Hand-over after the visit to the sputter and implant tool builder

They want a cryopump with a two-stage helium cold head, hung inlet-up under the gate valve of each chamber. Their present supplier's lead times hold up tool deliveries. They expect to take 400 a year.

**Fit.** The gate valve has the 6-inch ANSI pattern: 279.4 mm outside, eight holes on 241.3 mm, with the O-ring in the valve. There is 600 mm from valve face to a service tray. With the tray out, another 400 mm is free. One fitter lifts the pump, so 25 kg at most.

**Pumping.** 4,000 l/s for water, 1,500 l/s for air, 1e-8 mbar base pressure, cold within 90 minutes of starting. Gases are argon, nitrogen, hydrogen and water vapour. Chamber bakes bring the flange to 50 °C.

**Existing services.** The compressor gives helium at 20 bar and takes it back at 7, for heads running 72 cycles a minute. It feeds a two-phase motor at 150 V, fused at 5 A. Hoses are rated at 28 bar and end in self-sealing couplings, size -8, 1-20 UNEF. The monitor reads a silicon diode at 10 µA. Roughing and exhaust lines are KF25; purge gas comes by a 1/4-inch face-seal fitting, male on our side.

**Use.** The pump is warmed and emptied every few weeks. It must vent itself at 0.1 to 0.3 bar over atmosphere, and melt water must not spoil the vent. Wear parts should last 15,000 hours and be changed with the vessel still on the chamber. RoHS applies.

**Money.** Factory cost 4,500 euros, and no more than 50,000 euros for tooling.

**Our means.** We have sheet-metal, machining and welding shops, a clean assembly room and leak testing. Regular suppliers do castings, forgings, plastics, pressing, spinning, extrusions, furnace brazing, grinding, heat treatment, plating and painting.

---

**What comes down through the valve**

I start at the mouth. A vessel 203.2 mm across with a 2 mm wall leaves a 199.2 mm bore, or 312 cm². Water vapour arrives at 14.7 l/s per cm², so 4,580 l/s is the ceiling. The 4,000 l/s target means that nearly everything seen from the valve must be cold enough to hold water. Air and argon must pass that surface and reach one at 10 to 20 K. Hydrogen needs charcoal that is just as cold and hidden from the other gases.

That gives three surfaces on two stages. A louvre set and a shield hang on the first stage at 65 to 100 K. Inside stands an array of a top plate and seven tiers on the second stage, with charcoal on the undersides.

Louvres out to the shield wall would screen the array best, but all the air would have to squeeze between them. I stop them at 113 mm, short of the array's 134 mm rim, and let gas also pass round them inside the 186 mm shield. The price is some direct room radiation on the array, which I estimate at up to 2.5 W once it is frosted. A sixth louvre, out to the rim, would bring that down to 0.8 W, but would cost some 120 l/s of air.

At 293 K a black chamber sends 418 W/m². Frosted louvres take 0.0100 m² × 418 = 4.2 W, and the open ring round them lets 7.2 W into the shield. The shield's bright outside takes about 3 W and the cylinder conducts 3.6 W. That is 18 W, so the first stage needs about 20 W. I set 5 W at 20 K for the second.

**A cold end that points up**

A pulse tube has no moving cold parts, but it works badly with its cold end up, because the gas in it convects. This pump hangs that way, so I choose a Gifford-McMahon head with moving displacers.

Bores of 50 and 22 mm and a 25 mm stroke sweep 39.6 and 9.5 cm³. At 13 bar difference and 1.2 cycles a second that is 62 W and 15 W ideal. I count on a third remaining: about 20 W and 5 W, to be tested.

The cylinders are 304L with 0.95 mm walls. With 24 bar inside and vacuum outside, the large one sees 2.5 × 25 / 0.95 = 66 MPa. A 2 mm wall would more than double its 3.6 W of conduction and take over a third of the stage.

The displacers are cloth phenolic, which conducts little and runs beside steel without oil. Bronze gauze fills the first. Lead shot would suit the second, but RoHS rules it out, so I use bismuth, which holds about 60% as much heat by volume.

**Driving it within 600 mm**

The motor assembly is 90 mm long from its plate to its end cover. Hung upright under the crankcase, it would bring the pump from 527 to 617 mm and need bevel gears as well. It lies sideways instead.

A crank pin with a ball bearing runs in the slot of a yoke, and the yoke's rods slide in two PEEK bushes. The stroke is then exactly twice the 12.5 mm throw. The displacers stop 1.5 mm short at the cold end, and 1.3 mm above the gland screws at the warm end.

For the valves I consider a rotating disc. A 30 mm disc pressed on by 13 bar carries 920 N, and at a friction of 0.1 on a 10 mm radius it drags with 0.9 Nm. The displacers already need 150 N × 12.5 mm = 1.9 Nm at mid-stroke. Two poppets with 20 N springs bring the total to only about 2.1 Nm. One eccentric swings two rockers, half a turn apart, which lift the poppets 1.35 mm. A lash of 0.5 mm keeps both from being open together.

Exhaust gas leaves through the crankcase and the motor housing, so it cools the motor and the drive needs no rotating shaft seal. The helium relief valve is set to 24 bar, below the hoses' 28. A small check valve lets out gas that warms behind two shut poppets.

**Getting rid of the catch**

Roughing and purge share one hole in the base: the purge tube runs up through the port and ends inside the shield. The vent is a spring-loaded poppet. Its spring gives 0.75 N/mm × 6.5 mm = 4.9 N on a 17.5 mm seal, so it opens at 0.2 bar. A standpipe with a gauze strainer opens 97 mm above the floor, so melt water and charcoal grains stay out of the seat.

**Making 400 a year**

Pressing the louvres and array plates would need seven sets of dies, which would eat the tooling money. Spinning needs only simple formers. It asks for open shapes and generous bend radii, and all these plates are plain dishes of OFHC copper, nickel-plated afterwards. The shield is spun too, 1 mm thick with a 2 mm doubler on its floor. Each further kilogram of copper costs 73 kJ to cool, half an hour at 40 W.

The crankcase is milled from 6061 block: no pattern to pay for and no porosity to leak helium. The motor housing is a sawn length of ribbed extrusion, whose ribs carry the long screws. Aluminium here also serves the 25 kg limit.

The vessel is rolled sheet, welded to a turned base and flange. Cylinders and copper stations are turned and furnace-brazed, then the two bores are honed in line. Rods and valve stems are 440C, hardened and ground. The shipping cover is moulded in HDPE, with six beads that snap under the flange.

I buy the motor, bearings, spring-energised PTFE seals, sight glass, couplings, helium relief and check valves, KF clamp, diode and connectors.

**Order of assembly**

Braze the cold finger, weld the vessel, hone and leak test. Pack and pin the displacers. Build rods and yoke into the crankcase, add the motor with crank and rockers, close the housing, then fit rod seal and valves from above. Pin the displacers to the rod, slide the head up into the cylinder and fasten six M5 screws from below. Through the inlet, fit the diode and tape its leads down the finger, then fit shield, array and louvres on indium foil. Port and vent valve follow; last come helium charge and cooldown.

**Against the brief**

- Inlet pattern, hose couplings, KF25 and purge connections: met as drawn, with eight holes on 241.3 mm, 1-20 UNEF and a male 1/4-inch face seal.
- Height: met, 527 of 600 mm.
- Mass: met, 20 of 25 kg.
- Water speed: estimated at 4,400 l/s, to be tested.
- Air speed: short by estimate, 1,290 against 1,500 l/s, and to be tested. Air arrives at 11.6 l/s per cm². I count on catching a quarter of it on the louvres' 100 cm² and half on the 171 cm² between them and the shield: (25 + 86) × 11.6 = 1,290. Air that enters outside the shield isn't caught. Both shares are guesses, so the catch must be computed before release; if it stays short, louvres and shield need a more open layout. With a sixth louvre these areas would be 141 and 131 cm², which gives 1,170. Doing without it lets up to 1.7 W more room radiation onto the array. With the other 0.8 W that makes 2.5 W, which leaves half the second stage's power for gas and conduction.
- Base pressure: to be tested.
- Cooldown: missed by estimate, about two hours against 90 minutes. Saving half an hour means shedding 1 kg of copper, and shield and doubler together weigh only 1.4 kg, so the buyer must say before release whether two hours will do.
- Flange at 50 °C: met for the materials; indium joints and epoxy set my limit at 60 °C. Staying cold in a bake isn't shown: at 617 W/m² the mouth takes 16.8 W, which brings the first stage to 23 W against its 20. I have to ask the buyer whether the pump runs then; if so, that stage needs more power.
- Helium at 20 bar: met by calculation, to be proof-tested. The relief valve opens at 24 bar, under the hoses' 28. The most loaded screws are the motor plate's four M5: 10.3 kN / 4 / 14.2 mm² = 182 MPa, so all A2 screws are strength class 70, good for 450. The cylinder's 66 MPa compares with 170 for annealed 304L.
- 72 cycles a minute, 150 V, 5 A: met, one cycle a turn and 0.6 A at most in any lead, provided the motor's torque is confirmed.
- Diode at 10 µA: met.
- Vent pressure: 0.2 bar by calculation, to be tested with a wet seat.
- 15,000 hours: to be tested. The seals slide 3,240 km in that time.
- Service on the chamber: met. The head needs a drop of about 300 mm, and 473 mm is free with the tray out. The vent valve has to be unscrewed first, as its exhaust flange stands under the helium relief valve.
- RoHS: open. The bismuth avoids lead; bought parts need certificates.
- Cost, tooling and lead times: not costed or planned. Quotes for 400 a year must be set against the 4,500 and 50,000 euros first. Spun copper, the block crankcase and shared valve parts serve them.

Two weak spots are my own trade-offs. The motor's 2.5 Nm is the most its frame gives, only 0.4 above the need, and its supplier must confirm it. The bismuth bed has less in reserve than lead, so the 5 W must be proved with heaters on both stages, the second held at 20 K.

design.py (build123d, millimetres) builds the pieces and their assembly, and ends with product, the parts list, where each made piece names the folder of its shop programs. Its other words: bodies: what moves as one, the first standing still; joins: how the copies of a body hold; joints: a tree, each at 0 in the pose drawn; stops: copies that meet at the end of a range; loops: pins that close a linkage; followers: pushed along until they touch; springs: their two ends; order: each copy with the way it comes from, and how far; show: about six seconds of the product at work; stands: false if it is held, hung or bolted down; mounted: what a wall, door or bench holds; along: threaded on before the wire is fixed; yearly: how many are made in a year; spec: the ratings, loads, sizes and flows of such a product; harnesses: wires and cables with their ends, holds and runs, cut to length; tolerances: datums, sizes and fits that matter, by piece. Part 1 of 3:

FILE: design.py
"""Cryopump, 200 mm class, with a two-stage Gifford-McMahon cold head."""
from math import asin, ceil, cos, degrees, hypot, radians, sin, sqrt, tan

from build123d import *


UP = (Align.CENTER, Align.CENTER, Align.MIN)


def steps(z, *lands, ends=(0.5, 0.5)):
    """A turned outline [(diameter, z), ...] from z through lands (diameter, up to); ends: chamfers, negative in a bore."""
    line = []
    for d, to in lands:
        line += [(d, z), (d, to)]
        z = to
    (d0, z0), (d1, z1) = line[0], line[-1]
    if ends[0]:
        line[:1] = [(d0 - 2 * ends[0], z0), (d0, z0 + abs(ends[0]))]
    if ends[1]:
        line[-1:] = [(d1, z1 - abs(ends[1])), (d1 - 2 * ends[1], z1)]
    return line


def lead_in(d, z, over):
    """The cone that takes an O-ring down into a bore d, from a mouth at z that is wider by over."""
    return [(d, z - over / 2 / tan(radians(LEAD_ANGLE))), (d + over, z)]


def undercut(d, middle):
    """A recess in a bore d, with a lead-in at either end."""
    flank = lead_in(d, middle - UNDERCUT_W / 2, UNDERCUT)
    return flank + [(size, 2 * middle - z) for size, z in reversed(flank)]


def around(r, count, start=0, at=(0, 0)):
    angles = [radians(start + 360 * k / count) for k in range(count)]
    return [(at[0] + r * cos(a), at[1] + r * sin(a)) for a in angles]


def mirrored(half):
    return half + [(u, -v, *r) for u, v, *r in reversed(half)]


# ---- Screws and seals
CLEAR = {3: 3.4, 4: 4.5, 5: 5.5}
HEAD_D = {3: 5.5, 4: 7, 5: 8.5}
CORD, SEAT_DEPTH, SEAT_OVER = 2, 1.5, 5.5  # a face O-ring lies round a spigot in a counterbore
GROOVE_W, LEAD_IN = 2.7, 0.8
LEAD_ANGLE = 20  # lead-ins for the valves' O-rings, ISO 3601-2, their edges blended
EDGE = 0.3  # the chamfer on cut edges that a hand meets
FOIL, WASHER_T = 0.2, 0.5  # indium in the thermal joints, and the spring washers that follow its creep
PRESS, BRAZE = 0.025, 0.05  # a ground pin over its reamed hole; the play of a brazed spigot that centres

# ---- Vessel
BASE_Z, BASE_T, BASE_RIM = 164, 14, 10
VESSEL_D, VESSEL_T = 203.2, 2
VESSEL_BORE = VESSEL_D - 2 * VESSEL_T
FLANGE_Z, FLANGE_T, FLANGE_SOCKET = 514, 13, 6
FLANGE_D, FLANGE_PCD, FLANGE_HOLE = 279.4, 241.3, 21  # 6-inch ANSI pattern, flat-faced: the gate valve carries the O-ring
FLANGE_HOLES = around(FLANGE_PCD / 2, 8, 22.5)
VESSEL_L = FLANGE_Z + FLANGE_SOCKET - BASE_Z - BASE_RIM
INLET_Z = FLANGE_Z + FLANGE_T
INLET_FLANGE = steps(0, (FLANGE_D, FLANGE_T)), steps(0, (VESSEL_D + 0.3, FLANGE_SOCKET), (VESSEL_BORE, FLANGE_T), ends=(-0.5, -0.5))
COVER_D, COVER_H, COVER_T, COVER_DRAFT = 279.8, 18, 1.6, 0.6
NUBS, NUB_START, NUB_ARC, NUB_H, NUB_RAMP = 6, 35, 6, 0.95, 2  # beads in the skirt snap under the flange
# The base's rim is a lip as thick as the tube, butt-welded right through; an open gutter lies behind it
GUTTER_D, LIP_H = VESSEL_BORE - 8, 3
REGISTER_D, CYLINDER_SEAT = 72, 8.5  # centres the cold head under the cylinder
BASE_PLATE = (steps(0, (VESSEL_D, BASE_RIM), (GUTTER_D, BASE_T)),
              steps(0, (REGISTER_D + SEAT_OVER, SEAT_DEPTH), (REGISTER_D, 7.5), (52, CYLINDER_SEAT), (55, BASE_T), ends=(0, -0.3)))
PORT_AT, RELIEF_AT, SOCKET_AT, EARTH_AT = (0, -78), (10, 78), (-75, 0), (-83, 24)
PORT_HOLE, PAD_T = 18, 5
PORT_SCREWS, SOCKET_SCREWS = around(18, 4, 45), around(15, 3, 90)
HEAD_SCREWS = mirrored([(-45, 11), (-4, 44.5), (49, 50.5)])  # class 10.9, centred on the cylinder, each open to a key from below
BASE_M4 = [(c[0] + u, c[1] + v) for c, spots in ((PORT_AT, PORT_SCREWS), (SOCKET_AT, SOCKET_SCREWS)) for u, v in spots]
BASE_TAPPED = 10.5

# ---- Roughing and purge port; its side arm is a KF25 flange
PORT_D, PORT_L, PORT_BORE, PORT_FLOOR, FITTING_SEAT = 25, 50, 15, -44.5, -48
KF_Z, STUB_D, STUB_BORE, STUB_SEAT, STUB_L = 127, 18, 14, 8.5, 26.5
KF_D, KF_RIM, KF_RECESS, KF_DEEP, KF_WEB, KF_SLOPE = 40, 3, 26.2, 2.5, 3.9, tan(radians(15))
KF_Y = PORT_AT[1] - STUB_SEAT - STUB_L
PURGE_D, PURGE_WALL, PURGE_L = 6.35, 0.9, 238
PORT_BODY = (steps(-PORT_L, (PORT_D, -PAD_T), (44, 0), (PORT_HOLE - 0.1, 4), ends=(1, 0.4)),
             steps(-PORT_L, (10, FITTING_SEAT), (6.4, PORT_FLOOR), (PORT_BORE, 4), ends=(0, 0)))
ROUGHING_STUB = ([(STUB_D - 0.1, 0), (STUB_D - 0.1, STUB_L - KF_RIM - (KF_D - STUB_D + 0.1) / 2 * KF_SLOPE), (KF_D, STUB_L - KF_RIM), (KF_D, STUB_L)],
                 steps(0, (STUB_BORE, STUB_L - KF_DEEP), (KF_RECESS, STUB_L), ends=(0, 0)))
CLAMP_D, CLAMP_W, CLAMP_BORE, CLAMP_HINGE, CLAMP_BOLT, CLAMP_LUG, CLAMP_EYE = 52, 16, 32, 29, -32, 13, 7.5

# ---- Vessel relief valve: 4.9 N on a seal of 17.5 opens at 0.2 bar; the body shrouds the poppet and ends in a KF25 exhaust flange
RELIEF_D, RELIEF_L, RELIEF_TOP, RELIEF_WEB, RELIEF_THROAT, RELIEF_BORE = 28, 36, 11, -1, 14.5, 24
RELIEF_FLATS, RELIEF_FLATS_L, RELIEF_PORT_D, RELIEF_PORTS = 25, 8, 3.8, around(5.1, 6)
BLEED_D, BLEED_Z = 1.5, 3  # vents the thread's undercut
RELIEF_SPRING = dict(wire=0.6, outer=6.6, active_coils=7, free_length=18.5, fitted_length=12)
RELIEF_CLIP = RELIEF_TOP + RELIEF_SPRING["fitted_length"]
RELIEF_LIFT, SLEEVE_D, SLEEVE_WALL = 4, 5, 0.4  # the clip lands on a sleeve inside the spring
SLEEVE_L = RELIEF_SPRING["fitted_length"] - RELIEF_LIFT
RELIEF_RING, CONE_D, CONE_TAPER = -6, 17.8, 2 * tan(radians(30))  # the O-ring is snapped into the poppet's groove and seals in a cone
CONE_START, CONE_END = [RELIEF_RING + (CONE_D - d) / CONE_TAPER for d in (RELIEF_BORE, RELIEF_THROAT)]
RELIEF_BODY = (steps(-RELIEF_L, (KF_D, KF_RIM - RELIEF_L + EDGE * KF_SLOPE), ends=(EDGE, EDGE))
               + steps(KF_RIM - RELIEF_L + (KF_D - RELIEF_D) / 2 * KF_SLOPE, (RELIEF_D, 0), ends=(0, EDGE))
               + steps(0, (PORT_HOLE - 0.1, SEAT_DEPTH), (15.8, 4.5), (PORT_HOLE, RELIEF_TOP), ends=(0, 1.1)),
               steps(-RELIEF_L, (KF_RECESS, KF_DEEP - RELIEF_L), ends=(-EDGE, 0)) + steps(KF_DEEP - RELIEF_L, (RELIEF_BORE, CONE_START), ends=(-EDGE, 0))
               + steps(CONE_END, (RELIEF_THROAT, RELIEF_WEB), (4, RELIEF_TOP), ends=(0, 0)))
POPPET_HEAD = [(19, -4), (CONE_D + 2 * CONE_TAPER, -3.5), (CONE_D + 2 * CONE_TAPER, -2), (CONE_D + CONE_TAPER, -1), (14.2, -1), (14.2, 1), (16.1, 1), (16.1, 1.3), (14, 2.5)]
RELIEF_POPPET = ([(d, RELIEF_RING + z) for d, z in POPPET_HEAD]
                 + steps(RELIEF_RING + POPPET_HEAD[-1][1], (3.9, RELIEF_CLIP - 0.05), (3.2, RELIEF_CLIP + 0.6), (3.9, RELIEF_CLIP + 2), ends=(0, 0.3)), [])
# A standpipe with a gauze strainer keeps melt water, cryogen and charcoal grains out of the valve
STANDPIPE_D, STANDPIPE_WALL, STANDPIPE_L, STRAINER_L, STRAINER_LAP = 22, 1, 100, 45, 8

# ---- Cold finger
BORE_1, BORE_2, TUBE_1, TUBE_2 = 50, 22, 51.9, 23.9
STEP_Z, STATION_1_Z, STATION_2_Z, STATION_T = 326, 336, 470, 8
CYLINDER_1_L = STEP_Z + 5 - BASE_Z - CYLINDER_SEAT
CYLINDER_2_L = STATION_2_Z - STATION_T - STEP_Z - 1
FIRST_CYLINDER = steps(0, (55 - BRAZE, 12), (TUBE_1, CYLINDER_1_L), ends=(0.3, 0)), [(BORE_1 + 1.6, 0), (BORE_1, 3), (BORE_1, CYLINDER_1_L)]
SECOND_CYLINDER = steps(0, (26 - BRAZE, 12), (TUBE_2, CYLINDER_2_L), ends=(0.3, 0)), [(BORE_2 + 1, 0), (BORE_2, 1.8), (BORE_2, CYLINDER_2_L)]
STEP_RING = steps(0, (BORE_1 - BRAZE, 5), (TUBE_1, 8), ends=(0.3, 0.3)), steps(0, (23.5, 1), (26, 8), ends=(0, -0.3))
SLEEVE_1, SLEEVE_2, STATION_1_D, STATION_1_BORE = 58, 28, 78, 46
FIRST_STATION = steps(-36, (SLEEVE_1, -STATION_T), (STATION_1_D, 0)), steps(-36, (TUBE_1 + 0.1, -2), (STATION_1_BORE, 0), ends=(-0.5, 0))
SECOND_STATION = steps(-28, (SLEEVE_2, -STATION_T), (42, 0), ends=(0.3, 0.5)), steps(-28, (TUBE_2 + 0.1, -STATION_T), (0, 0), ends=(-0.3, 0))
SHIELD_SCREWS, ARRAY_SCREWS = around(34, 6, 30), around(17.5, 4, 45)
# The diode sits under the second station, where the array passes it; holes in foil and array top vent its thread
DIODE_AT, DIODE_D, DIODE_T = (-17.5, 0), 6.5, 2.5
# Its leads cross the first station under the shield's floor, in a notch and a groove with broken edges, kept free of braze
DUCT_W, DUCT_DEPTH, NOTCH_R = 4, 2.1, 34

# ---- Shield, louvres and cold array
SHIELD_R, SHIELD_T, SHIELD_H, SHIELD_CORNER, SHIELD_HOLE = 93, 1, 184, 6, 46
SHIELD_Z = STATION_1_Z + FOIL + SHIELD_T
PURGE_HOLE = 12
DOUBLER_D, DOUBLER_T = 140, 2  # stiffens the shield's floor against knocks
DOUBLER_HOLES = [(0, 0, SHIELD_HOLE), *[(*at, CLEAR[3]) for at in SHIELD_SCREWS]]
SPUN_T, SPUN_BEND = 0.6, 2
LOUVRE_Z, LOUVRE_LAND, LOUVRE_RUN, LOUVRE_DROP, LOUVRES = 514, 1.5, 9, 17, 5
# Each ring begins over the last one's rim; together they stop short of the cold array's rim, so that enough air passes round them
KNEES = [5 + (LOUVRE_LAND + LOUVRE_RUN) * k for k in range(LOUVRES)]
SPOKE_T, SPOKE_H, SPOKE_END, FOOT_W, FOOT_L, FOOT_SCREW, HALVING_W, HALVING_Z = 2, 31, 90, 14, 14, (85.2, 9), 2.15, -14
BRACKET_W, BRACKET_L, BRACKET_H, CLINCH_HOLE = 10, 14, 20, 4.2
RIVET_D, RIVET_HOLE, RIVET_GRIP, RIVET_ZS = 2.5, 2.6, 3.15, (8, 15.5)
BRACKET_R = sqrt(SHIELD_R**2 - BRACKET_W**2 / 4)
FOOT_R = sqrt(FOOT_SCREW[0]**2 + FOOT_SCREW[1]**2)
TIERS, TIER_PITCH, TIER_KNEE, TIER_R, TIER_DROP, TIER_BEND, TIER_HOLE, TIER_T, TOP_HOLE, TOP_T = 7, 13, 46, 66, 13, 3, 60, 0.5, 6, 1.5
COMBS, COMB_T, COMB_IN, COMB_ROOT, COMB_OUT, COMB_SLOT, COMB_END = 4, 2, 25.5, TIER_HOLE / 2 - 0.2, 33, TOP_T + 0.1, 3
COMB_HOLE, COMB_HOLES = 8, around(26, COMBS)
CHARCOAL_T = 1.5

# ---- Crankcase, in the product's frame
SHAFT_Z, CASE_Z, BROW_Z, DECK_Z, TOP_Z = 85, 35, 121, 137, BASE_Z + 3
FRONT_X, BROW_X, WAIST_X, BACK_X = -25, -39, 6, 66
REAR_X = 50  # the joint with the motor plate
FRONT_Y, REAR_Y, DECK_Y = 38, 45, 51
EAR_Y = 57  # the deck widens round the rear head screws
CHEEK_CORNER = 4.5  # the cutter's radius under the deck
DECK = mirrored([(-DECK_Y, 26), (-26, DECK_Y), (12, DECK_Y, 11), (18, EAR_Y), (54, EAR_Y), (BACK_X, REAR_Y)])
BOSS_D, BOSS_Z, PLUG_D, PLUG_L, PLUG_DEPTH, PLUG_HEX, PLUG_HEAD = 25, 8, 15, 26, 21, 18, 6
ROOM_W, ROOM_H, ROOM_X, MOUTH_D, MOUTH_DEPTH = 62, 72, -8, 74, 8
ROD_D, BUSH_D, BUSH_L, GLAND_D, GLAND_DEPTH, ROD_SEAL_H = 8, 12, 20, 14, 6, 4
GLAND_SCREWS, GLAND_PLATE_D, GLAND_T = [(-16, 0), (0, 19), (0, -19)], 70, 2
HEAD_SEAT_Z, HEAD_BORE = 147, 9.5
VALVE_Y, SUPPLY_Z, LINE_HOLE, LINE_DEPTH, GALLERY_D = 14, 150.5, 10, 5, 6
# Cold gas that warms behind two shut poppets leaves by a check valve into the supply gallery, and so to the relief valve
CHECK_AT, CHECK_D, CHECK_L, CHECK_PORT = (28, 14), 6, 9, 3
SAFETY_AT, SAFETY_L = (32, SUPPLY_Z), 12
TAPPED = {4: 13, 5: 14}
TAIL_PLUG = (steps(0, (23, BOSS_Z), (PLUG_D - 0.1, BOSS_Z + SEAT_DEPTH), (PLUG_D - 1.5, 11.5), (PLUG_D, PLUG_L), ends=(2.5, 0.8)),
             steps(0, (0, 4), (9, PLUG_L), ends=(0, 0)))
BUSH_FIT, BUSH_BORE = BUSH_D + 0.05, ROD_D + 0.05  # the bore closes to ROD_D when the bush is pressed in
BUSH_FLANGE = ROD_SEAL_H - GLAND_DEPTH
BUSH = steps(BUSH_FLANGE, (GLAND_D - 0.2, 0), (BUSH_FIT, BUSH_L), ends=(0, 0.4)), steps(BUSH_FLANGE, (BUSH_BORE, BUSH_L), ends=(0, -0.4))

# ---- Sight glass
WINDOW_D, GLASS_D, GLASS_T, CUSHION_T, RING_BORE, RING_T, GLASS_SEAL = 34, 45, 10, 0.5, 40, 13, 38
RING_SCREW_R = 26.5
RING_SCREWS = around(RING_SCREW_R, 4, 45)
WINDOW_RING = steps(0, (62, RING_T), ends=(0.3, 0.8)), steps(0, (GLASS_D + 0.5, GLASS_T + CUSHION_T), (RING_BORE, RING_T), ends=(0, -0.8))

# ---- Motor housing; along the shaft, z is the product's x
END_X, END_T, END_D, HOUSING_D, HOUSING_BORE, SPIGOT_L = 130, 10, 122, 92, 82, 6
RIB_R, RIB_W, RIB_ANGLES = 49.5, 8, [45 + 90 * k + side * 11.5 for k in range(4) for side in (-1, 1)]
RIB_SCREWS, RIB_HOLE = [around(RIB_R, 1, a)[0] for a in RIB_ANGLES], 4.8  # ISO 273 coarse, as the holes come with the extrusion
PLATE_X, MOTOR_X, MOTOR_END, NOSE_D, NOSE_X = REAR_X - SPIGOT_L, 54, 118, 32, 28
PLATE = mirrored([(REAR_Y, SHAFT_Z - CASE_Z, 0.5), (-REAR_Y, SHAFT_Z - CASE_Z, 0.5)])
PLATE_SCREWS, MOTOR_SCREWS, GAS_HOLES, GAS_D = around(52, 4, 45), around(21, 4, 45), around(29, 6), 6
RETURN_AT, RECEPTACLE_AT = (-19, 27), (0, -24)  # on the end plate's far face
POCKET_D, POCKET_DEPTH = 26, 5  # room in the end plate for the motor's header and plug
MOTOR_PLATE = (steps(PLATE_X, (MOUTH_D - 0.05, PLATE_X + 2), (MOUTH_D - 3.1, PLATE_X + 2 + GROOVE_W), (MOUTH_D - 0.05, REAR_X), (136, BACK_X),
                     (HOUSING_BORE - 0.05, BACK_X + 4 - GROOVE_W), (HOUSING_BORE - 3.1, BACK_X + 4), (HOUSING_BORE - 0.05, BACK_X + SPIGOT_L)),
               steps(PLATE_X, (NOSE_D, MOTOR_X), (74, BACK_X + SPIGOT_L), ends=(-0.5, -0.5)))
END_PLATE = (steps(END_X - SPIGOT_L, (HOUSING_BORE - 0.05, END_X - 4), (HOUSING_BORE - 3.1, END_X - 4 + GROOVE_W), (HOUSING_BORE - 0.05, END_X), ends=(0.5, 0))
             + steps(END_X, (END_D, END_X + END_T), ends=(EDGE, 1)),
             steps(END_X - SPIGOT_L, (POCKET_D, END_X - SPIGOT_L + POCKET_DEPTH), (0, END_X + END_T), ends=(-LEAD_IN, 0)))
HOUSING_INSIDE = steps(BACK_X, (HOUSING_BORE, END_X), ends=(-LEAD_IN, -LEAD_IN))

# ---- Wiring
CUP_L, RECEPTACLE_L, GLASS_SUNK, SOCKET_L = 4, 12, 2, BASE_T + 6  # the sensor socket's solder cups stand above melt water
RECEPTACLE_PINS, SOCKET_PINS = dict(zip("ABCD", around(4, 4, -90))), dict(zip("AB", around(3, 2, 180)))
HEADER_W, HEADER_H, HEADER_L, HEADER_WALL = 12, 8.7, 7, 0.8  # the room for a JST VH plug of 3 ways
LUG_AT, LUG_T = (-24, 0), 0.8  # protective earth: a ring terminal on the end plate's bare inside
LOOP_R, LOOP_L = 32, 93  # the motor's service loop
CLIP_ANGLE, CLIP_BORE, CLIP_T, CLIP_W, CLIP_REACH = -45, 3.4, 0.8, 8, 8
CLIP_AT, CLIP_R = around(LOOP_R - CLIP_REACH, 1, CLIP_ANGLE)[0], CLIP_BORE / 2 + CLIP_T
PAIR_D, ARCH_L, ARCH = 1.2, 120, [(1, 48), (15, 70), (35, 66)]  # the diode's twisted pair, and its slack over the socket
DUCT_Z = STATION_1_Z - DUCT_DEPTH + PAIR_D / 2
# The diode's leads wind up the cold finger and give off their heat in a turn on each station's sleeve
# (piece, diameter, tapes, the first one's height and angle, rise and turn to the next)
WRAPS = [("First cylinder", TUBE_1, 4, 215, 240, 25, 180), ("First station", SLEEVE_1, 3, 305, 840, 7, 180),
         ("Second cylinder", TUBE_2, 3, 348, 300, 42, 360), ("Second station", SLEEVE_2, 2, 446, 1140, 10, 360)]
TAPES = [(name, d, z + k * rise, start + k * turn, rise / radians(turn)) for name, d, count, z, start, rise, turn in WRAPS for k in range(count)]

# ---- Helium lines: (straight, bend to the left) in turn
LINE_D, LINE_WALL, LINE_BEND, LINE_SEAT = 12.7, 2.4, 20, 1
SUPPLY_LINE = [(15, -90), (41, 45), (20, 0)]
RETURN_LINE = [(15, -45), (15, 0)]
LINE_SCREW_R, SUPPLY_TURN, RETURN_TURN = 12, 135, 45  # the screws lie above and below the plane of the bends
LINE_SCREWS, LINE_OVAL = around(LINE_SCREW_R, 2), [(21, 0, 4.5), (0, 12, 10), (-21, 0, 4.5), (0, -12, 10)]
SUPPLY_SCREWS, RETURN_SCREWS = around(LINE_SCREW_R, 2, SUPPLY_TURN, (VALVE_Y, SUPPLY_Z)), around(LINE_SCREW_R, 2, RETURN_TURN, RETURN_AT)
LINE_FLANGE = steps(-4, (LINE_HOLE - 0.1, 0), (33, PAD_T), (16, 7), ends=(0.3, 0.3)), steps(-4, (7, LINE_SEAT), (LINE_D + 0.1, 7), ends=(0, 0))
COUPLING_SOCKET, COUPLING_L, CAP_AT = 5, 42, 34
COUPLING_D, COUPLING_PITCH = 25.4, 1.27  # self-sealing coupling, series 5400 size -8: 1-20 UNEF

# ---- Drive; the rods and rockers run dry in plastic bushes
THROW, LEAD, ECCENTRIC = 12.5, 40, 2.5  # the valves change over LEAD degrees before dead centre
PIN_AT = (THROW * sin(radians(LEAD)), THROW * cos(radians(LEAD)))
WEB_X, CAM_X, CAM_W, SHIM_T, HUB_X, PIN_D = 5, 13, 5, 0.5, 27, 6
# The crank is keyed (DIN 6885), and a screw in the shaft's end draws it against the shoulder
SHAFT_D, SHOULDER_D, SHAFT_X, SHAFT_TAPPED, RECESS_D, RECESS_X = 10, 15, 9, 10, 13.5, 8.5
KEY_W, KEY_L, KEY_X, KEY_FLOOR, KEY_ROOF = 3, 14, 18, 3.2, 6.4
CAMS = [CAM_X, CAM_X + CAM_W + SHIM_T]
CAM_END = CAMS[1] + CAM_W
CAM_SEAT, PIN_SEAT = 17.005, 7.004  # k5, for bearings 6803 and 607
CIRCLIP_X, CIRCLIP_GROOVE = CAM_END + SHIM_T, 16.2
CRANK = steps(WEB_X, (40, WEB_X + 5), (19.5, CAM_X), (CAM_SEAT, CIRCLIP_X), (CIRCLIP_GROOVE, CIRCLIP_X + 1.2), (16.9, HUB_X)), []
CRANK_PIN = steps(-5.5, (PIN_SEAT, -3.75), (5, -3), (PIN_SEAT, 3), (10, WEB_X), (PIN_D + PRESS, WEB_X + 5), ends=(0.3, 0.3)), []
YOKE_T, YOKE_H, SLOT_W, SLOT_L, STUD_L = 8, 22, 19.06, 45.5, 8
PILOT_D, PILOT_FIT, PILOT_L, STUD_THREAD, STUD_HOLE = 5.5, 5.49, 2.5, 3.7, STUD_L + 2.5  # ground pilots set both rods on one axis
YOKE = mirrored([(-26.5, 7, 4), (-7, YOKE_H, 3), (7, YOKE_H, 3), (26.5, 7, 4)])
YOKE_Z = SHAFT_Z + PIN_AT[1]
GUIDE_T = -ROOM_X - YOKE_T / 2 - 0.4
YOKE_GUIDE = steps(-4, (WINDOW_D - 0.1, 0), (50, GUIDE_T), ends=(0.3, 0.5)), steps(-4, (30, 1.5), (36, GUIDE_T), ends=(0, -0.5))
DRIVE_ROD_L, TAIL_ROD_L, ROD_FIT, LINK_PIN, VENT_D, VENT_AT = 88, 40, ROD_D - 0.07, 4, 3, 4
ROD_STUD = (5, -STUD_THREAD), (3.9, -PILOT_L), (PILOT_FIT, 0)
DRIVE_ROD = steps(-STUD_L, *ROD_STUD, (ROD_FIT, DRIVE_ROD_L), ends=(0.6, 0.8)), []
TAIL_ROD = steps(-STUD_L, *ROD_STUD, (ROD_FIT, TAIL_ROD_L), ends=(0.6, 0.5)), steps(-STUD_L, (0, VENT_AT - 1), (4, TAIL_ROD_L), ends=(0, 0))

# ---- Valves: one eccentric swings two rockers half a turn apart
PIVOT_H, PAD_H, LASH, VALVE_LIFT, POST_IN, POST_FIT, ROCKER_EYE = 22, 3, 0.5, 1.35, 9.5, PIN_D - 0.04, 8
ROCKER_SWING = degrees(asin(ECCENTRIC / PIVOT_H))
ROCKER = [(-5.5, 5.5, 5), (5, 5.5, 3), (9, PAD_H, 4), (19, PAD_H, 2), (19, -27, 2), (13, -27, 1), (13, -12, 4), (5.5, -5.5, 4), (-5.5, -5.5, 5)]
ROCKER_POST = steps(CAM_X - 2.3, (POST_FIT, CAM_X - 0.9), (4, CAM_X - 0.15), (POST_FIT, CAM_END + 0.15), (10, PLATE_X), (PIN_D + PRESS, PLATE_X + POST_IN), ends=(0.3, 0.5)), []
VALVES = [(CAMS[0] + CAM_W / 2, VALVE_Y), (CAMS[1] + CAM_W / 2, -VALVE_Y)]  # inlet, exhaust
VALVE_D, VALVE_L, COLLAR_D, COLLAR_T, STEM_D, VALVE_PORT, VALVE_WINDOW = 14, 40, 17, 2, 7, 4.5, 14
STEM_TIP = SHAFT_Z + PIVOT_H + PAD_H + LASH - TOP_Z
VALVE_SPRING = dict(wire=1, outer=10, active_coils=4, free_length=19.5, fitted_length=13)
SPRING_FOOT = -VALVE_L - VALVE_SPRING["fitted_length"]
UPPER_SEAL, LOWER_SEAL, VALVE_FIT, STEM_FIT = -7, -25, VALVE_D - 0.06, STEM_D - 0.05
VALVE_TOP = (11, -12), (VALVE_FIT, UPPER_SEAL - 1), (11.6, UPPER_SEAL + 1), (VALVE_FIT, -COLLAR_T), (COLLAR_D - 0.2, 0)
# Undercuts keep the O-rings off the cross holes as they go in
VALVE_WAIST, UNDERCUT_W, UNDERCUT = SUPPLY_Z - TOP_Z, 7, 1
SUPPLY_UNDERCUT, STEM_UNDERCUT = undercut(VALVE_D, SUPPLY_Z), undercut(STEM_D, VALVE_WAIST)
VALVE_MOUTH, CHECK_MOUTH = lead_in(VALVE_D, TOP_Z - COLLAR_T, UNDERCUT), lead_in(CHECK_D, TOP_Z, 0.6)
STEM_SEAL_T, STEM_SEAL_W = 0.4, 1.8  # a PTFE cap on an O-ring runs dry in the inlet valve; the exhaust stem lies in return gas and has no seal
SEAT_W = 0.5  # the poppet's cone is 3 degrees steeper and seals at the bore, so the supply pressure cannot lift it
VALVE_BORE = [(STEM_D, -VALVE_L), *STEM_UNDERCUT, (STEM_D, -SEAT_W), (STEM_D + 2 * SEAT_W, 0)]
INLET_BODY = steps(-VALVE_L, (VALVE_FIT, LOWER_SEAL - 1), (11.6, LOWER_SEAL + 1), (VALVE_FIT, -21), *VALVE_TOP, ends=(0.5, 0)), VALVE_BORE
EXHAUST_FOOT, EXHAUST_FLATS = 6 - VALVE_L, 11.2
EXHAUST_BODY = steps(-VALVE_L, (VALVE_FIT, EXHAUST_FOOT), *VALVE_TOP, ends=(0.5, 0)), VALVE_BORE
VALVE_HEAD = [(STEM_FIT, -SEAT_W), (9.5, 0.9), (9.5, 2)]
VALVE_STEM = steps(STEM_TIP, (STEM_FIT, SPRING_FOOT - 0.7), (5, SPRING_FOOT + 0.05), (STEM_FIT, LOWER_SEAL - 1), (4.6, LOWER_SEAL + 1), (STEM_FIT, -20), (4.6, -SEAT_W),
                   ends=(1.5, 0)) + VALVE_HEAD, []

# ---- Displacers; each seal slides off its land once a link pin is out and the ring or sleeve under it is off
CAP_PIN, CAP_FLANGE, CAP_L, PLUG_IN, DISPLACER_1_L, DISPLACER_2_L = 5, 10, 14, 10, 113, 103
DISPLACER_Z = YOKE_Z + YOKE_H + DRIVE_ROD_L - 2 * CAP_PIN
SLIDE_1, SLIDE_2, BED_1, BED_2, BED_1_END, BED_2_END, LAND_1, LAND_2 = BORE_1 - 0.3, BORE_2 - 0.2, 40, 17, 86, 90, 44, 18
PORTS_1, PORTS_2, GAS_PORT, CAP_HOLES = 90, 95, 4, around(12, 4, 45)
LINK_D, LINK_IN, LINK_PIN_AT, LINK_PORT, LINK_L, CAP_NECK, SEAL_2_H = 12, 14, -7, 6, 33, 34, 3
SEAL_2_Z = LINK_L - SEAL_2_H - 0.3
LINK_Z = DISPLACER_Z + CAP_L + DISPLACER_1_L
DISPLACER_CAP = (steps(0, (CAP_NECK, CAP_FLANGE), ends=(0.5, 0)) + steps(CAP_FLANGE, (LAND_1, CAP_L), (BED_1 - 0.1, CAP_L + PLUG_IN)),
                 steps(0, (ROD_D + 0.2, 2 * CAP_PIN + 1), (0, CAP_L + PLUG_IN - 2), (34, CAP_L + PLUG_IN), ends=(0, 0)))
SEAL_RING = steps(0, (SLIDE_1, CAP_FLANGE), ends=(0.5, 0)), steps(0, (CAP_NECK + 0.1, CAP_FLANGE), ends=(0, 0))
FIRST_DISPLACER = (steps(0, (SLIDE_1, PORTS_1 - 2.5), (47, PORTS_1 + 2.5), (BORE_1 - 1.2, DISPLACER_1_L), ends=(0, 0.5)),
                   steps(0, (BED_1, BED_1_END), (34, PORTS_1 + 4), (0, DISPLACER_1_L - LINK_IN - 1), (LINK_D, DISPLACER_1_L), ends=(0, 0)))
DISPLACER_LINK = (steps(-LINK_IN, (LINK_D - 0.4, LINK_PORT + 3), ends=(0.5, 0)) + steps(LINK_PORT + 3, (LAND_2, LINK_L), (BED_2 - 0.1, LINK_L + PLUG_IN), ends=(1, 0.5)),
                  steps(-LINK_IN, (0, LINK_PORT - 3), (7, LINK_L + PLUG_IN - 2), (13, LINK_L + PLUG_IN), ends=(0, 0)))
SEAL_SLEEVE = steps(0, (BORE_2 - 0.8, SEAL_2_Z - 4), (SLIDE_2, SEAL_2_Z), ends=(0.3, 0)), steps(0, (LAND_2 + 0.1, SEAL_2_Z), ends=(0, 0))
SECOND_DISPLACER = (steps(0, (SLIDE_2, PORTS_2 - 2.5), (19.5, PORTS_2 + 2.5), (BORE_2 - 1.2, DISPLACER_2_L), ends=(0, 0.5)),
                    steps(0, (BED_2, BED_2_END), (13, PORTS_2 + 4), (0, DISPLACER_2_L), ends=(0, 0)))


# ---- Features
def turned(outside, inside=()):
    inside = inside or [(0, outside[0][1]), (0, outside[-1][1])]
    with BuildPart() as part:
        with BuildSketch(Plane.XZ):
            Polygon(*[(d / 2, z) for d, z in outside + inside[::-1]], align=None)
        revolve(axis=Axis.Z)
    return part.part


def tube(d, bore, length):
    with BuildPart() as part:
        Cylinder(d / 2, length, align=UP)
        if bore:
            Hole(bore / 2)
    return part.part


def outline(corners):
    """A face through corners (u, v) or (u, v, radius)."""
    with BuildSketch() as sketch:
        Polygon(*[c[:2] for c in corners], align=None)
        for u, v, *r in corners:
            if r:
                fillet(sketch.vertices().sort_by_distance((u, v, 0))[0], r[0])
    return sketch.sketch


def drill(spots, d, start, end, plane=Plane.XY):
    """Holes at the spots of a plane, between two heights over it."""
    with Locations(*[plane.location * Pos(u, v, min(start, end)) for u, v in spots]):
        Cylinder(d / 2, abs(end - start), align=UP, mode=Mode.SUBTRACT)


def hexagon(flats, start, end):
    with BuildPart() as part:
        with BuildSketch(Plane.XY.offset(start)):
            RegularPolygon(flats / 2, 6, major_radius=False)
        extrude(amount=end - start)
        add(turned(steps(start, (1.2 * flats, end), ends=(min(0.09 * flats, (end - start) / 3),) * 2)), mode=Mode.INTERSECT)
    return part.part


def dish(hole, knee, rim, drop, thickness=SPUN_T, bend=SPUN_BEND):
    """A spun plate: flat on z = 0 out to the knee, then a skirt that falls to the rim."""
    slant = Vector(rim - knee, -drop).normalized()
    out = Vector(-slant.Y, slant.X) * thickness
    with BuildPart() as part:
        with BuildSketch(Plane.XZ):
            add(outline([(hole / 2, 0), (knee, 0, bend), (rim, -drop), (rim + out.X, out.Y - drop),
                         (knee + out.X / (1 + slant.X), thickness, bend + thickness), (hole / 2, thickness)]))
        revolve(axis=Axis.Z)
    return part.part


def line_path(legs):
    """The centre line of a helium line, from the origin along x."""
    at, way = Vector(0, 0), Vector(1, 0)
    with BuildLine() as path:
        for length, bend in legs:
            at = Line(at, at + way * length) @ 1
            if bend:
                at, way = JernArc(at, way, LINE_BEND, bend) @ 1, way.rotate(Axis.Z, bend)
    return path.wire(), Plane(at, x_dir=(0, 0, 1), z_dir=way).location


CENTRE = [(0, 0)]


# ---- Vessel and ports
def make_vessel_tube():
    return tube(VESSEL_D, VESSEL_BORE, VESSEL_L)


def make_inlet_flange():
    with BuildPart() as part:
        add(turned(*INLET_FLANGE))
        drill(FLANGE_HOLES, FLANGE_HOLE, 0, FLANGE_T)
        chamfer([e for e in part.edges().filter_by(GeomType.CIRCLE) if e.radius < FLANGE_HOLE], EDGE)
    return part.part


def cover_r(depth):
    return COVER_D / 2 + depth * tan(radians(COVER_DRAFT))


def cover_form(grow):
    with BuildPart() as part:
        with Locations((0, 0, -COVER_H)):
            Cone(cover_r(COVER_H) + grow, cover_r(-grow) + grow, COVER_H + grow, align=UP)
        fillet(part.edges().sort_by(Axis.Z)[-1], 0.8 + grow)
    return part.part


def make_inlet_cover():
    crest = FLANGE_T + NUB_H
    with BuildPart() as nub:
        with BuildSketch(Plane.XZ), Locations((cover_r(crest), -crest)):
            Polygon((-NUB_H, 0), (NUB_H, -2 * NUB_RAMP), (NUB_H, 2 * NUB_RAMP), align=None)
        revolve(axis=Axis.Z, revolution_arc=NUB_ARC)
    with BuildPart() as part:
        add(cover_form(COVER_T))
        add(cover_form(0), mode=Mode.SUBTRACT)
        with PolarLocations(0, NUBS, NUB_START - NUB_ARC / 2):
            add(nub.part)
    return part.part


def make_base_plate():
    with BuildPart() as part:
        add(turned(*BASE_PLATE))
        add(Pos(Z=BASE_RIM - LIP_H) * tube(VESSEL_BORE, GUTTER_D, LIP_H), mode=Mode.SUBTRACT)
        drill([RELIEF_AT], STANDPIPE_D + 0.1, RELIEF_TOP, BASE_T)
        drill([PORT_AT, SOCKET_AT, RELIEF_AT], PORT_HOLE, 0, BASE_T)
        drill([PORT_AT, SOCKET_AT, RELIEF_AT], PORT_HOLE + SEAT_OVER, 0, SEAT_DEPTH)
        drill(BASE_M4 + [EARTH_AT], 4, 0, BASE_TAPPED)
        drill(HEAD_SCREWS, 5, 0, BASE_TAPPED)
    return part.part


def make_port_body():
    with BuildPart() as part:
        add(turned(*PORT_BODY))
        drill(PORT_SCREWS, CLEAR[4], -PAD_T, 0)
        drill([(0, KF_Z - BASE_Z)], STUB_D, STUB_SEAT, PORT_D, Plane.XZ)
        drill([(0, KF_Z - BASE_Z)], STUB_BORE, 0, PORT_D, Plane.XZ)
    return part.part


def make_roughing_stub():
    return turned(*ROUGHING_STUB)


def make_purge_tube():
    return tube(PURGE_D, PURGE_D - 2 * PURGE_WALL, PURGE_L)


def make_relief_body():
    with BuildPart() as part:
        add(turned(*RELIEF_BODY))
        drill(RELIEF_PORTS, RELIEF_PORT_D, RELIEF_WEB, RELIEF_TOP)
        drill([(0, BLEED_Z)], BLEED_D, RELIEF_PORTS[0][0], PORT_HOLE, Plane.YZ)
        with Locations(*[(0, side * (RELIEF_FLATS / 2 + 5), -RELIEF_FLATS_L) for side in (1, -1)]):
            Box(30, 10, RELIEF_FLATS_L, align=UP, mode=Mode.SUBTRACT)
    return part.part


def make_standpipe():
    return tube(STANDPIPE_D, STANDPIPE_D - 2 * STANDPIPE_WALL, STANDPIPE_L)


def make_relief_poppet():
    return turned(*RELIEF_POPPET)


def make_relief_sleeve():
    return tube(SLEEVE_D, SLEEVE_D - 2 * SLEEVE_WALL, SLEEVE_L)


def spring(wire, outer, fitted_length, **_):
    return tube(outer, outer - 2 * wire, fitted_length)


def make_relief_spring():
    return spring(**RELIEF_SPRING)


# ---- Cold finger and arrays
def make_first_cylinder():
    return turned(*FIRST_CYLINDER)


def make_second_cylinder():
    return turned(*SECOND_CYLINDER)


def make_step_ring():
    return turned(*STEP_RING)


def make_first_station():
    with BuildPart() as part:
        add(turned(*FIRST_STATION))
        drill(SHIELD_SCREWS, 3, -STATION_T, 0)
        for r, depth in ((NOTCH_R, STATION_T), (0, DUCT_DEPTH)):
            with BuildSketch():
                SlotCenterPoint((-STATION_1_D / 2, 0), (-r, 0), DUCT_W)
            extrude(amount=-depth, mode=Mode.SUBTRACT)
    return part.part


def make_second_station():
    with BuildPart() as part:
        add(turned(*SECOND_STATION))
        drill(ARRAY_SCREWS + [DIODE_AT], 3, -STATION_T, 0)
    return part.part


def make_radiation_shield():
    with BuildPart() as part:
        with BuildSketch(Plane.XZ):
            add(outline([(SHIELD_HOLE / 2, -SHIELD_T), (SHIELD_R + SHIELD_T, -SHIELD_T, SHIELD_CORNER + SHIELD_T), (SHIELD_R + SHIELD_T, SHIELD_H),
                         (SHIELD_R, SHIELD_H), (SHIELD_R, 0, SHIELD_CORNER), (SHIELD_HOLE / 2, 0)]))
        revolve(axis=Axis.Z)
        for spots, d in ((SHIELD_SCREWS, CLEAR[3]), ([PORT_AT], PURGE_HOLE)):
            drill(spots, d, -SHIELD_T, 0)
        for at in RIVETS:
            drill(CENTRE, RIVET_HOLE, -RIVET_GRIP, 1, Plane(Pos(Z=-SHIELD_Z) * at))
    return part.part


def make_shield_doubler():
    with BuildPart() as part:
        Cylinder(DOUBLER_D / 2, DOUBLER_T, align=UP)
        for x, y, d in DOUBLER_HOLES:
            drill([(x, y)], d, 0, DOUBLER_T)
    return part.part


def angle(length, height):
    """The section of a bent strip, its outer corner on the origin."""
    return outline([(0, 0, 2 * SPOKE_T), (length, 0), (length, SPOKE_T), (SPOKE_T, SPOKE_T, SPOKE_T), (SPOKE_T, height), (0, height)])


def make_shield_bracket():
    with BuildPart() as part:
        with BuildSketch(Plane.XZ):
            add(angle(BRACKET_L, BRACKET_H))
        extrude(amount=BRACKET_W / 2, both=True)
        drill([(BRACKET_R - FOOT_R, 0)], CLINCH_HOLE, 0, SPOKE_T)
        drill([(0, z) for z in RIVET_ZS], RIVET_HOLE, 0, SPOKE_T, Plane.YZ)
    return part.part


def bar_web(foot, upper):
    """A cross bar's upright outline down to the height foot: a tooth lies under each louvre's skirt, and a slot halves it with the other bar."""
    top, root, under = -2.5, -LOUVRE_DROP - 1, 3 * SPOKE_T - SPOKE_H
    flank = [(-z * LOUVRE_RUN / LOUVRE_DROP - 0.08, z) for z in (top, 1 - LOUVRE_DROP)]
    teeth = [(knee + u, v) for knee in KNEES for u, v in ((0.4, root), (0.4, top), *flank, (flank[1][0], root))]
    half = teeth[2:] + [(SPOKE_END, root), (SPOKE_END, foot), (SPOKE_END - FOOT_W, foot), (SPOKE_END - FOOT_W, under)]
    slot = [(HALVING_W / 2, z) for z in ((under, HALVING_Z) if upper else (HALVING_Z, top))]
    half = half + slot if upper else slot + half
    return half + [(-u, v) for u, v in reversed(half)]


def louvre_bar(upper):
    with BuildPart() as foot:
        with BuildSketch(Plane.YZ.offset(SPOKE_END - FOOT_W)), Locations((-SPOKE_T / 2, -SPOKE_H)):
            add(angle(FOOT_L, 3 * SPOKE_T))
        extrude(amount=FOOT_W)
        drill([FOOT_SCREW], CLEAR[3], -SPOKE_H, SPOKE_T - SPOKE_H)
    with BuildPart() as part:
        with BuildSketch(Plane.XZ):
            add(outline(bar_web(2 * SPOKE_T - SPOKE_H, upper)))
        extrude(amount=SPOKE_T / 2, both=True)
        with PolarLocations(0, 2):
            add(foot.part)
    return part.part


def make_lower_bar():
    return louvre_bar(False)


def make_upper_bar():
    return louvre_bar(True)


def louvre_sizes(k):
    return 2 * (KNEES[k] - LOUVRE_LAND) if k else 0, KNEES[k], KNEES[k] + LOUVRE_RUN, LOUVRE_DROP


def make_louvre(k):
    return dish(*louvre_sizes(k))


def make_array_top():
    with BuildPart() as part:
        add(dish(TOP_HOLE, TIER_KNEE, TIER_R, TIER_DROP, TOP_T, TIER_BEND))
        drill(COMB_HOLES, COMB_HOLE, 0, TOP_T)
        drill(ARRAY_SCREWS + [DIODE_AT], CLEAR[3], 0, TOP_T)
    return part.part


def make_array_tier():
    return dish(TIER_HOLE, TIER_KNEE, TIER_R, TIER_DROP, TIER_T, TIER_BEND)


def comb_outline():
    """A slot for each plate, from the lowest tier up to the top."""
    low, high = -TIERS * TIER_PITCH - COMB_END, COMB_SLOT + COMB_END
    slots = [(r, z - TIER_PITCH * k) for k in range(TIERS, -1, -1) for r, z in ((COMB_OUT, 0), (COMB_ROOT, 0), (COMB_ROOT, COMB_SLOT), (COMB_OUT, COMB_SLOT))]
    return [(COMB_IN, low), (COMB_OUT, low), *slots, (COMB_OUT, high), (COMB_IN, high)]


def make_array_comb():
    """Hooks into the top plate, spaces the tiers and carries their heat."""
    with BuildPart() as part:
        with BuildSketch(Plane.XZ):
            add(outline(comb_outline()))
        extrude(amount=COMB_T / 2, both=True)
    return part.part


# ---- Cold head
def make_crankcase():
    """Its outside edges are broken by EDGE on the mill."""
    shaft, supply = [(0, SHAFT_Z)], [(VALVE_Y, SUPPLY_Z)]
    with BuildPart() as part:
        with BuildSketch(Plane.XY.offset(DECK_Z)):
            add(outline(DECK))
        extrude(amount=BASE_Z - DECK_Z, dir=(0, 0, 1))
        for x, z in ((FRONT_X, CASE_Z), (BROW_X, BROW_Z)):
            with Locations((x, 0, z)):
                Box(REAR_X - x, 2 * REAR_Y, DECK_Z - z, align=(Align.MIN, Align.CENTER, Align.MIN))
        with BuildSketch(Plane.XZ.offset(FRONT_Y), Plane.XZ.offset(-REAR_Y)):
            add(outline([(-DECK_Y, 0), (WAIST_X, 0), (WAIST_X, DECK_Z, CHEEK_CORNER), (-DECK_Y, DECK_Z)]))
        extrude(amount=REAR_Y - FRONT_Y, mode=Mode.SUBTRACT)
        add(turned(steps(BOSS_Z, (BOSS_D, CASE_Z), ends=(0, 0))))
        add(turned(steps(BASE_Z, (REGISTER_D - 0.05, TOP_Z), ends=(0, 0))))
        # Crank room, open to the motor and to the sight glass
        with BuildSketch(Plane.YZ.offset(ROOM_X)), Locations(*shaft):
            SlotOverall(ROOM_H, ROOM_W, rotation=90)
        extrude(amount=REAR_X - ROOM_X, mode=Mode.SUBTRACT)
        add(turned(steps(REAR_X - MOUTH_DEPTH, (MOUTH_D, REAR_X), ends=(0, -LEAD_IN))).moved(axial()), mode=Mode.SUBTRACT)
        drill([(y, SHAFT_Z + z) for y, z in PLATE_SCREWS], 5, REAR_X - TAPPED[5], REAR_X, Plane.YZ)
        drill(shaft, WINDOW_D, FRONT_X, ROOM_X, Plane.YZ)
        drill([(y, SHAFT_Z + z) for y, z in RING_SCREWS], 4, FRONT_X, FRONT_X + TAPPED[4], Plane.YZ)
        with BuildSketch(Plane.YZ.offset(FRONT_X)), Locations(*shaft):
            Circle((GLASS_SEAL + CORD + GROOVE_W) / 2)
            Circle((GLASS_SEAL + CORD - GROOVE_W) / 2, mode=Mode.SUBTRACT)
        extrude(amount=SEAT_DEPTH, mode=Mode.SUBTRACT)
        # Rod line
        drill(CENTRE, BUSH_D, BOSS_Z, TOP_Z)
        drill(CENTRE, GLAND_D, TOP_Z - GLAND_DEPTH, TOP_Z)
        drill(CENTRE, PLUG_D, BOSS_Z, BOSS_Z + PLUG_DEPTH)
        drill(CENTRE, PLUG_D + SEAT_OVER, BOSS_Z, BOSS_Z + SEAT_DEPTH)
        # Deck
        drill(VALVES, VALVE_D, SHAFT_Z, TOP_Z)
        drill(VALVES, COLLAR_D, TOP_Z - COLLAR_T, TOP_Z)
        for spots, recess in ((VALVES, VALVE_MOUTH), (VALVES[:1], SUPPLY_UNDERCUT), ([CHECK_AT], CHECK_MOUTH)):
            with Locations(*spots):
                add(turned(recess), mode=Mode.SUBTRACT)
        drill(GLAND_SCREWS, 4, TOP_Z - TAPPED[4], TOP_Z)
        drill(HEAD_SCREWS, CLEAR[5], DECK_Z, BASE_Z)
        drill(HEAD_SCREWS, HEAD_BORE, DECK_Z, HEAD_SEAT_Z)
        # Supply gallery, check valve and relief port
        drill(supply, GALLERY_D, VALVES[0][0], BACK_X, Plane.YZ)
        drill(supply, LINE_HOLE, BACK_X - LINE_DEPTH, BACK_X, Plane.YZ)
        drill(supply, LINE_HOLE + SEAT_OVER, BACK_X - SEAT_DEPTH, BACK_X, Plane.YZ)
        drill(SUPPLY_SCREWS, 4, BACK_X - TAPPED[4], BACK_X, Plane.YZ)
        drill([CHECK_AT], CHECK_D, TOP_Z - CHECK_L, TOP_Z)
        drill([CHECK_AT], CHECK_PORT, SUPPLY_Z, TOP_Z)
        for d, depth in ((GALLERY_D, EAR_Y - VALVE_Y), (LINE_HOLE, SAFETY_L + 3), (LINE_HOLE + SEAT_OVER, SEAT_DEPTH)):
            drill([SAFETY_AT], d, -EAR_Y, depth - EAR_Y, Plane.XZ)
    return part.part

def make_tail_plug():
    with BuildPart() as part:
        add(turned(*TAIL_PLUG))
        with BuildSketch():
            Circle(BOSS_D / 2)
            RegularPolygon(PLUG_HEX / 2, 6, major_radius=False, mode=Mode.SUBTRACT)
        extrude(amount=PLUG_HEAD, mode=Mode.SUBTRACT)
    return part.part


def make_bush():
    """Pressed in as far as its flange, which at the top also carries the rod seal's heel."""
    return turned(*BUSH)


def make_yoke_guide():
    """Keeps the yoke from swinging about its rods into the crank web."""
    return turned(*YOKE_GUIDE)


def make_gland_plate():
    with BuildPart() as part:
        Cylinder(GLAND_PLATE_D / 2, GLAND_T, align=UP)
        for spots, d in ((CENTRE, ROD_D + 1), (VALVES, VALVE_WINDOW), ([CHECK_AT], CHECK_PORT), (GLAND_SCREWS, CLEAR[4])):
            drill(spots, d, 0, GLAND_T)
    return part.part


def make_window_ring():
    with BuildPart() as part:
        add(turned(*WINDOW_RING))
        drill(RING_SCREWS, CLEAR[4], 0, RING_T)
    return part.part


def make_motor_plate():
    with BuildPart() as part:
        add(turned(*MOTOR_PLATE))
        with BuildSketch():
            add(outline(PLATE))
        extrude(amount=END_X, mode=Mode.INTERSECT)
        faces = part.faces().filter_by(Plane.XY).sort_by(lambda face: face.outer_wire().length)[-2:]
        chamfer([edge for face in faces for edge in face.outer_wire().edges()], EDGE)
        for spots, d in ((PLATE_SCREWS, CLEAR[5]), (MOTOR_SCREWS, CLEAR[4]), (GAS_HOLES, GAS_D), ([(0, PIVOT_H)], PIN_D), (RIB_SCREWS, 4)):
            drill(spots, d, PLATE_X if spots is not RIB_SCREWS else BACK_X - TAPPED[4], BACK_X)
    return part.part


def housing_section():
    with BuildSketch() as sketch:
        Circle(HOUSING_D / 2)
        with Locations(*[Rot(Z=a) * Pos(RIB_R - RIB_W / 2, 0) for a in RIB_ANGLES]):
            SlotCenterToCenter(RIB_W, RIB_W)
        fillet([v for v in sketch.vertices() if Vector(v).length < HOUSING_D / 2 + 0.1], 1)
    return sketch.sketch


def make_motor_housing():
    with BuildPart() as part:
        with BuildSketch(Plane.XY.offset(BACK_X)):
            add(housing_section())
        extrude(amount=END_X - BACK_X)
        add(turned(HOUSING_INSIDE), mode=Mode.SUBTRACT)
        drill(RIB_SCREWS, RIB_HOLE, BACK_X, END_X)
    return part.part


def make_end_plate():
    face = END_X + END_T
    with BuildPart() as part:
        add(turned(*END_PLATE))
        drill(RIB_SCREWS, CLEAR[4], END_X, face)
        for at, d in ((RETURN_AT, LINE_HOLE), (RECEPTACLE_AT, PORT_HOLE)):
            drill([at], d, END_X - SPIGOT_L, face)
            drill([at], d + SEAT_OVER, face - SEAT_DEPTH, face)
        drill(RETURN_SCREWS, 4, face - BASE_TAPPED, face)
        drill([LUG_AT, CLIP_AT], 4, END_X - SPIGOT_L, END_X - SPIGOT_L + BASE_TAPPED)
    return part.part


def make_line_flange():
    with BuildPart() as part:
        add(turned(*LINE_FLANGE))
        with BuildSketch():
            add(outline(LINE_OVAL))
        extrude(amount=2 * PAD_T, both=True, mode=Mode.INTERSECT)
        drill(LINE_SCREWS, CLEAR[4], 0, PAD_T)
    return part.part


def helium_line(legs):
    path = line_path(legs)[0]
    with BuildPart() as part:
        with BuildSketch(Plane.YZ):
            Circle(LINE_D / 2)
            Circle(LINE_D / 2 - LINE_WALL, mode=Mode.SUBTRACT)
        sweep(path=path)
    return part.part


def make_supply_tube():
    return helium_line(SUPPLY_LINE)


def make_return_tube():
    return helium_line(RETURN_LINE)


def make_crank():
    """Built round its eccentric; the motor shaft lies ECCENTRIC off along y."""
    with BuildPart() as part:
        add(turned(*CRANK))
        drill([(0, ECCENTRIC)], SHAFT_D, WEB_X, HUB_X)
        drill([(PIN_AT[0], PIN_AT[1] + ECCENTRIC)], PIN_D, WEB_X, CAM_X)
        drill([(0, ECCENTRIC)], RECESS_D, WEB_X, RECESS_X)
        with Locations((0, ECCENTRIC)):
            Box(KEY_W, KEY_ROOF, HUB_X, align=(Align.CENTER, Align.MAX, Align.MIN), mode=Mode.SUBTRACT)
    return part.part


def make_crank_pin():
    return turned(*CRANK_PIN)


def make_yoke():
    with BuildPart() as part:
        with BuildSketch():
            add(outline(YOKE))
            SlotOverall(SLOT_L, SLOT_W, mode=Mode.SUBTRACT)
        extrude(amount=YOKE_T / 2, both=True)
        for side in (1, -1):
            for d, depth in ((5, STUD_HOLE), (PILOT_D, PILOT_L + 0.3)):
                drill(CENTRE, d, side * YOKE_H, side * (YOKE_H - depth), Plane.XZ)
    return part.part


def make_drive_rod():
    with BuildPart() as part:
        add(turned(*DRIVE_ROD))
        drill([(0, DRIVE_ROD_L - CAP_PIN)], LINK_PIN + 0.1, -ROD_D, ROD_D, Plane.YZ)
    return part.part


def make_tail_rod():
    """Hollow, to vent the room under it; the cross hole also takes a tommy bar."""
    with BuildPart() as part:
        add(turned(*TAIL_ROD))
        drill([(0, VENT_AT + 1)], VENT_D, -ROD_D, ROD_D, Plane.YZ)
    return part.part


def make_rocker():
    with BuildPart() as part:
        with BuildSketch():
            add(outline(ROCKER))
            Circle(ROCKER_EYE / 2, mode=Mode.SUBTRACT)
        extrude(amount=CAM_W / 2, both=True)
    return part.part


def make_rocker_post():
    return turned(*ROCKER_POST)


def valve_body(profile):
    with BuildPart() as part:
        add(turned(*profile))
        drill([(0, VALVE_WAIST)], VALVE_PORT, -VALVE_D, VALVE_D, Plane.YZ)
    return part.part


def make_inlet_valve_body():
    return valve_body(INLET_BODY)


def make_exhaust_valve_body():
    """Its square foot bears in the bore at the corners and lets the gas down into the crank room."""
    with BuildPart() as part:
        add(valve_body(EXHAUST_BODY))
        with BuildSketch(Plane.XY.offset(EXHAUST_FOOT)):
            Circle(VALVE_D)
            Rectangle(EXHAUST_FLATS, EXHAUST_FLATS, mode=Mode.SUBTRACT)
        extrude(amount=-VALVE_L, mode=Mode.SUBTRACT)
    return part.part


def make_valve_stem():
    return turned(*VALVE_STEM)


def make_valve_spring():
    return spring(**VALVE_SPRING)


PIN_L = 24
PIN_PLUG = steps(0, (LINK_PIN + 0.06, 11.5), ends=(0.4, 0.4)), []


def make_pin_plug():
    """One at each end of a link pin keeps the steel off the cylinder's wall; in the cap they also pin the seal ring."""
    return turned(*PIN_PLUG)


def pin_hole(z):
    drill([(0, z)], LINK_PIN, -BORE_1, BORE_1, Plane.YZ)
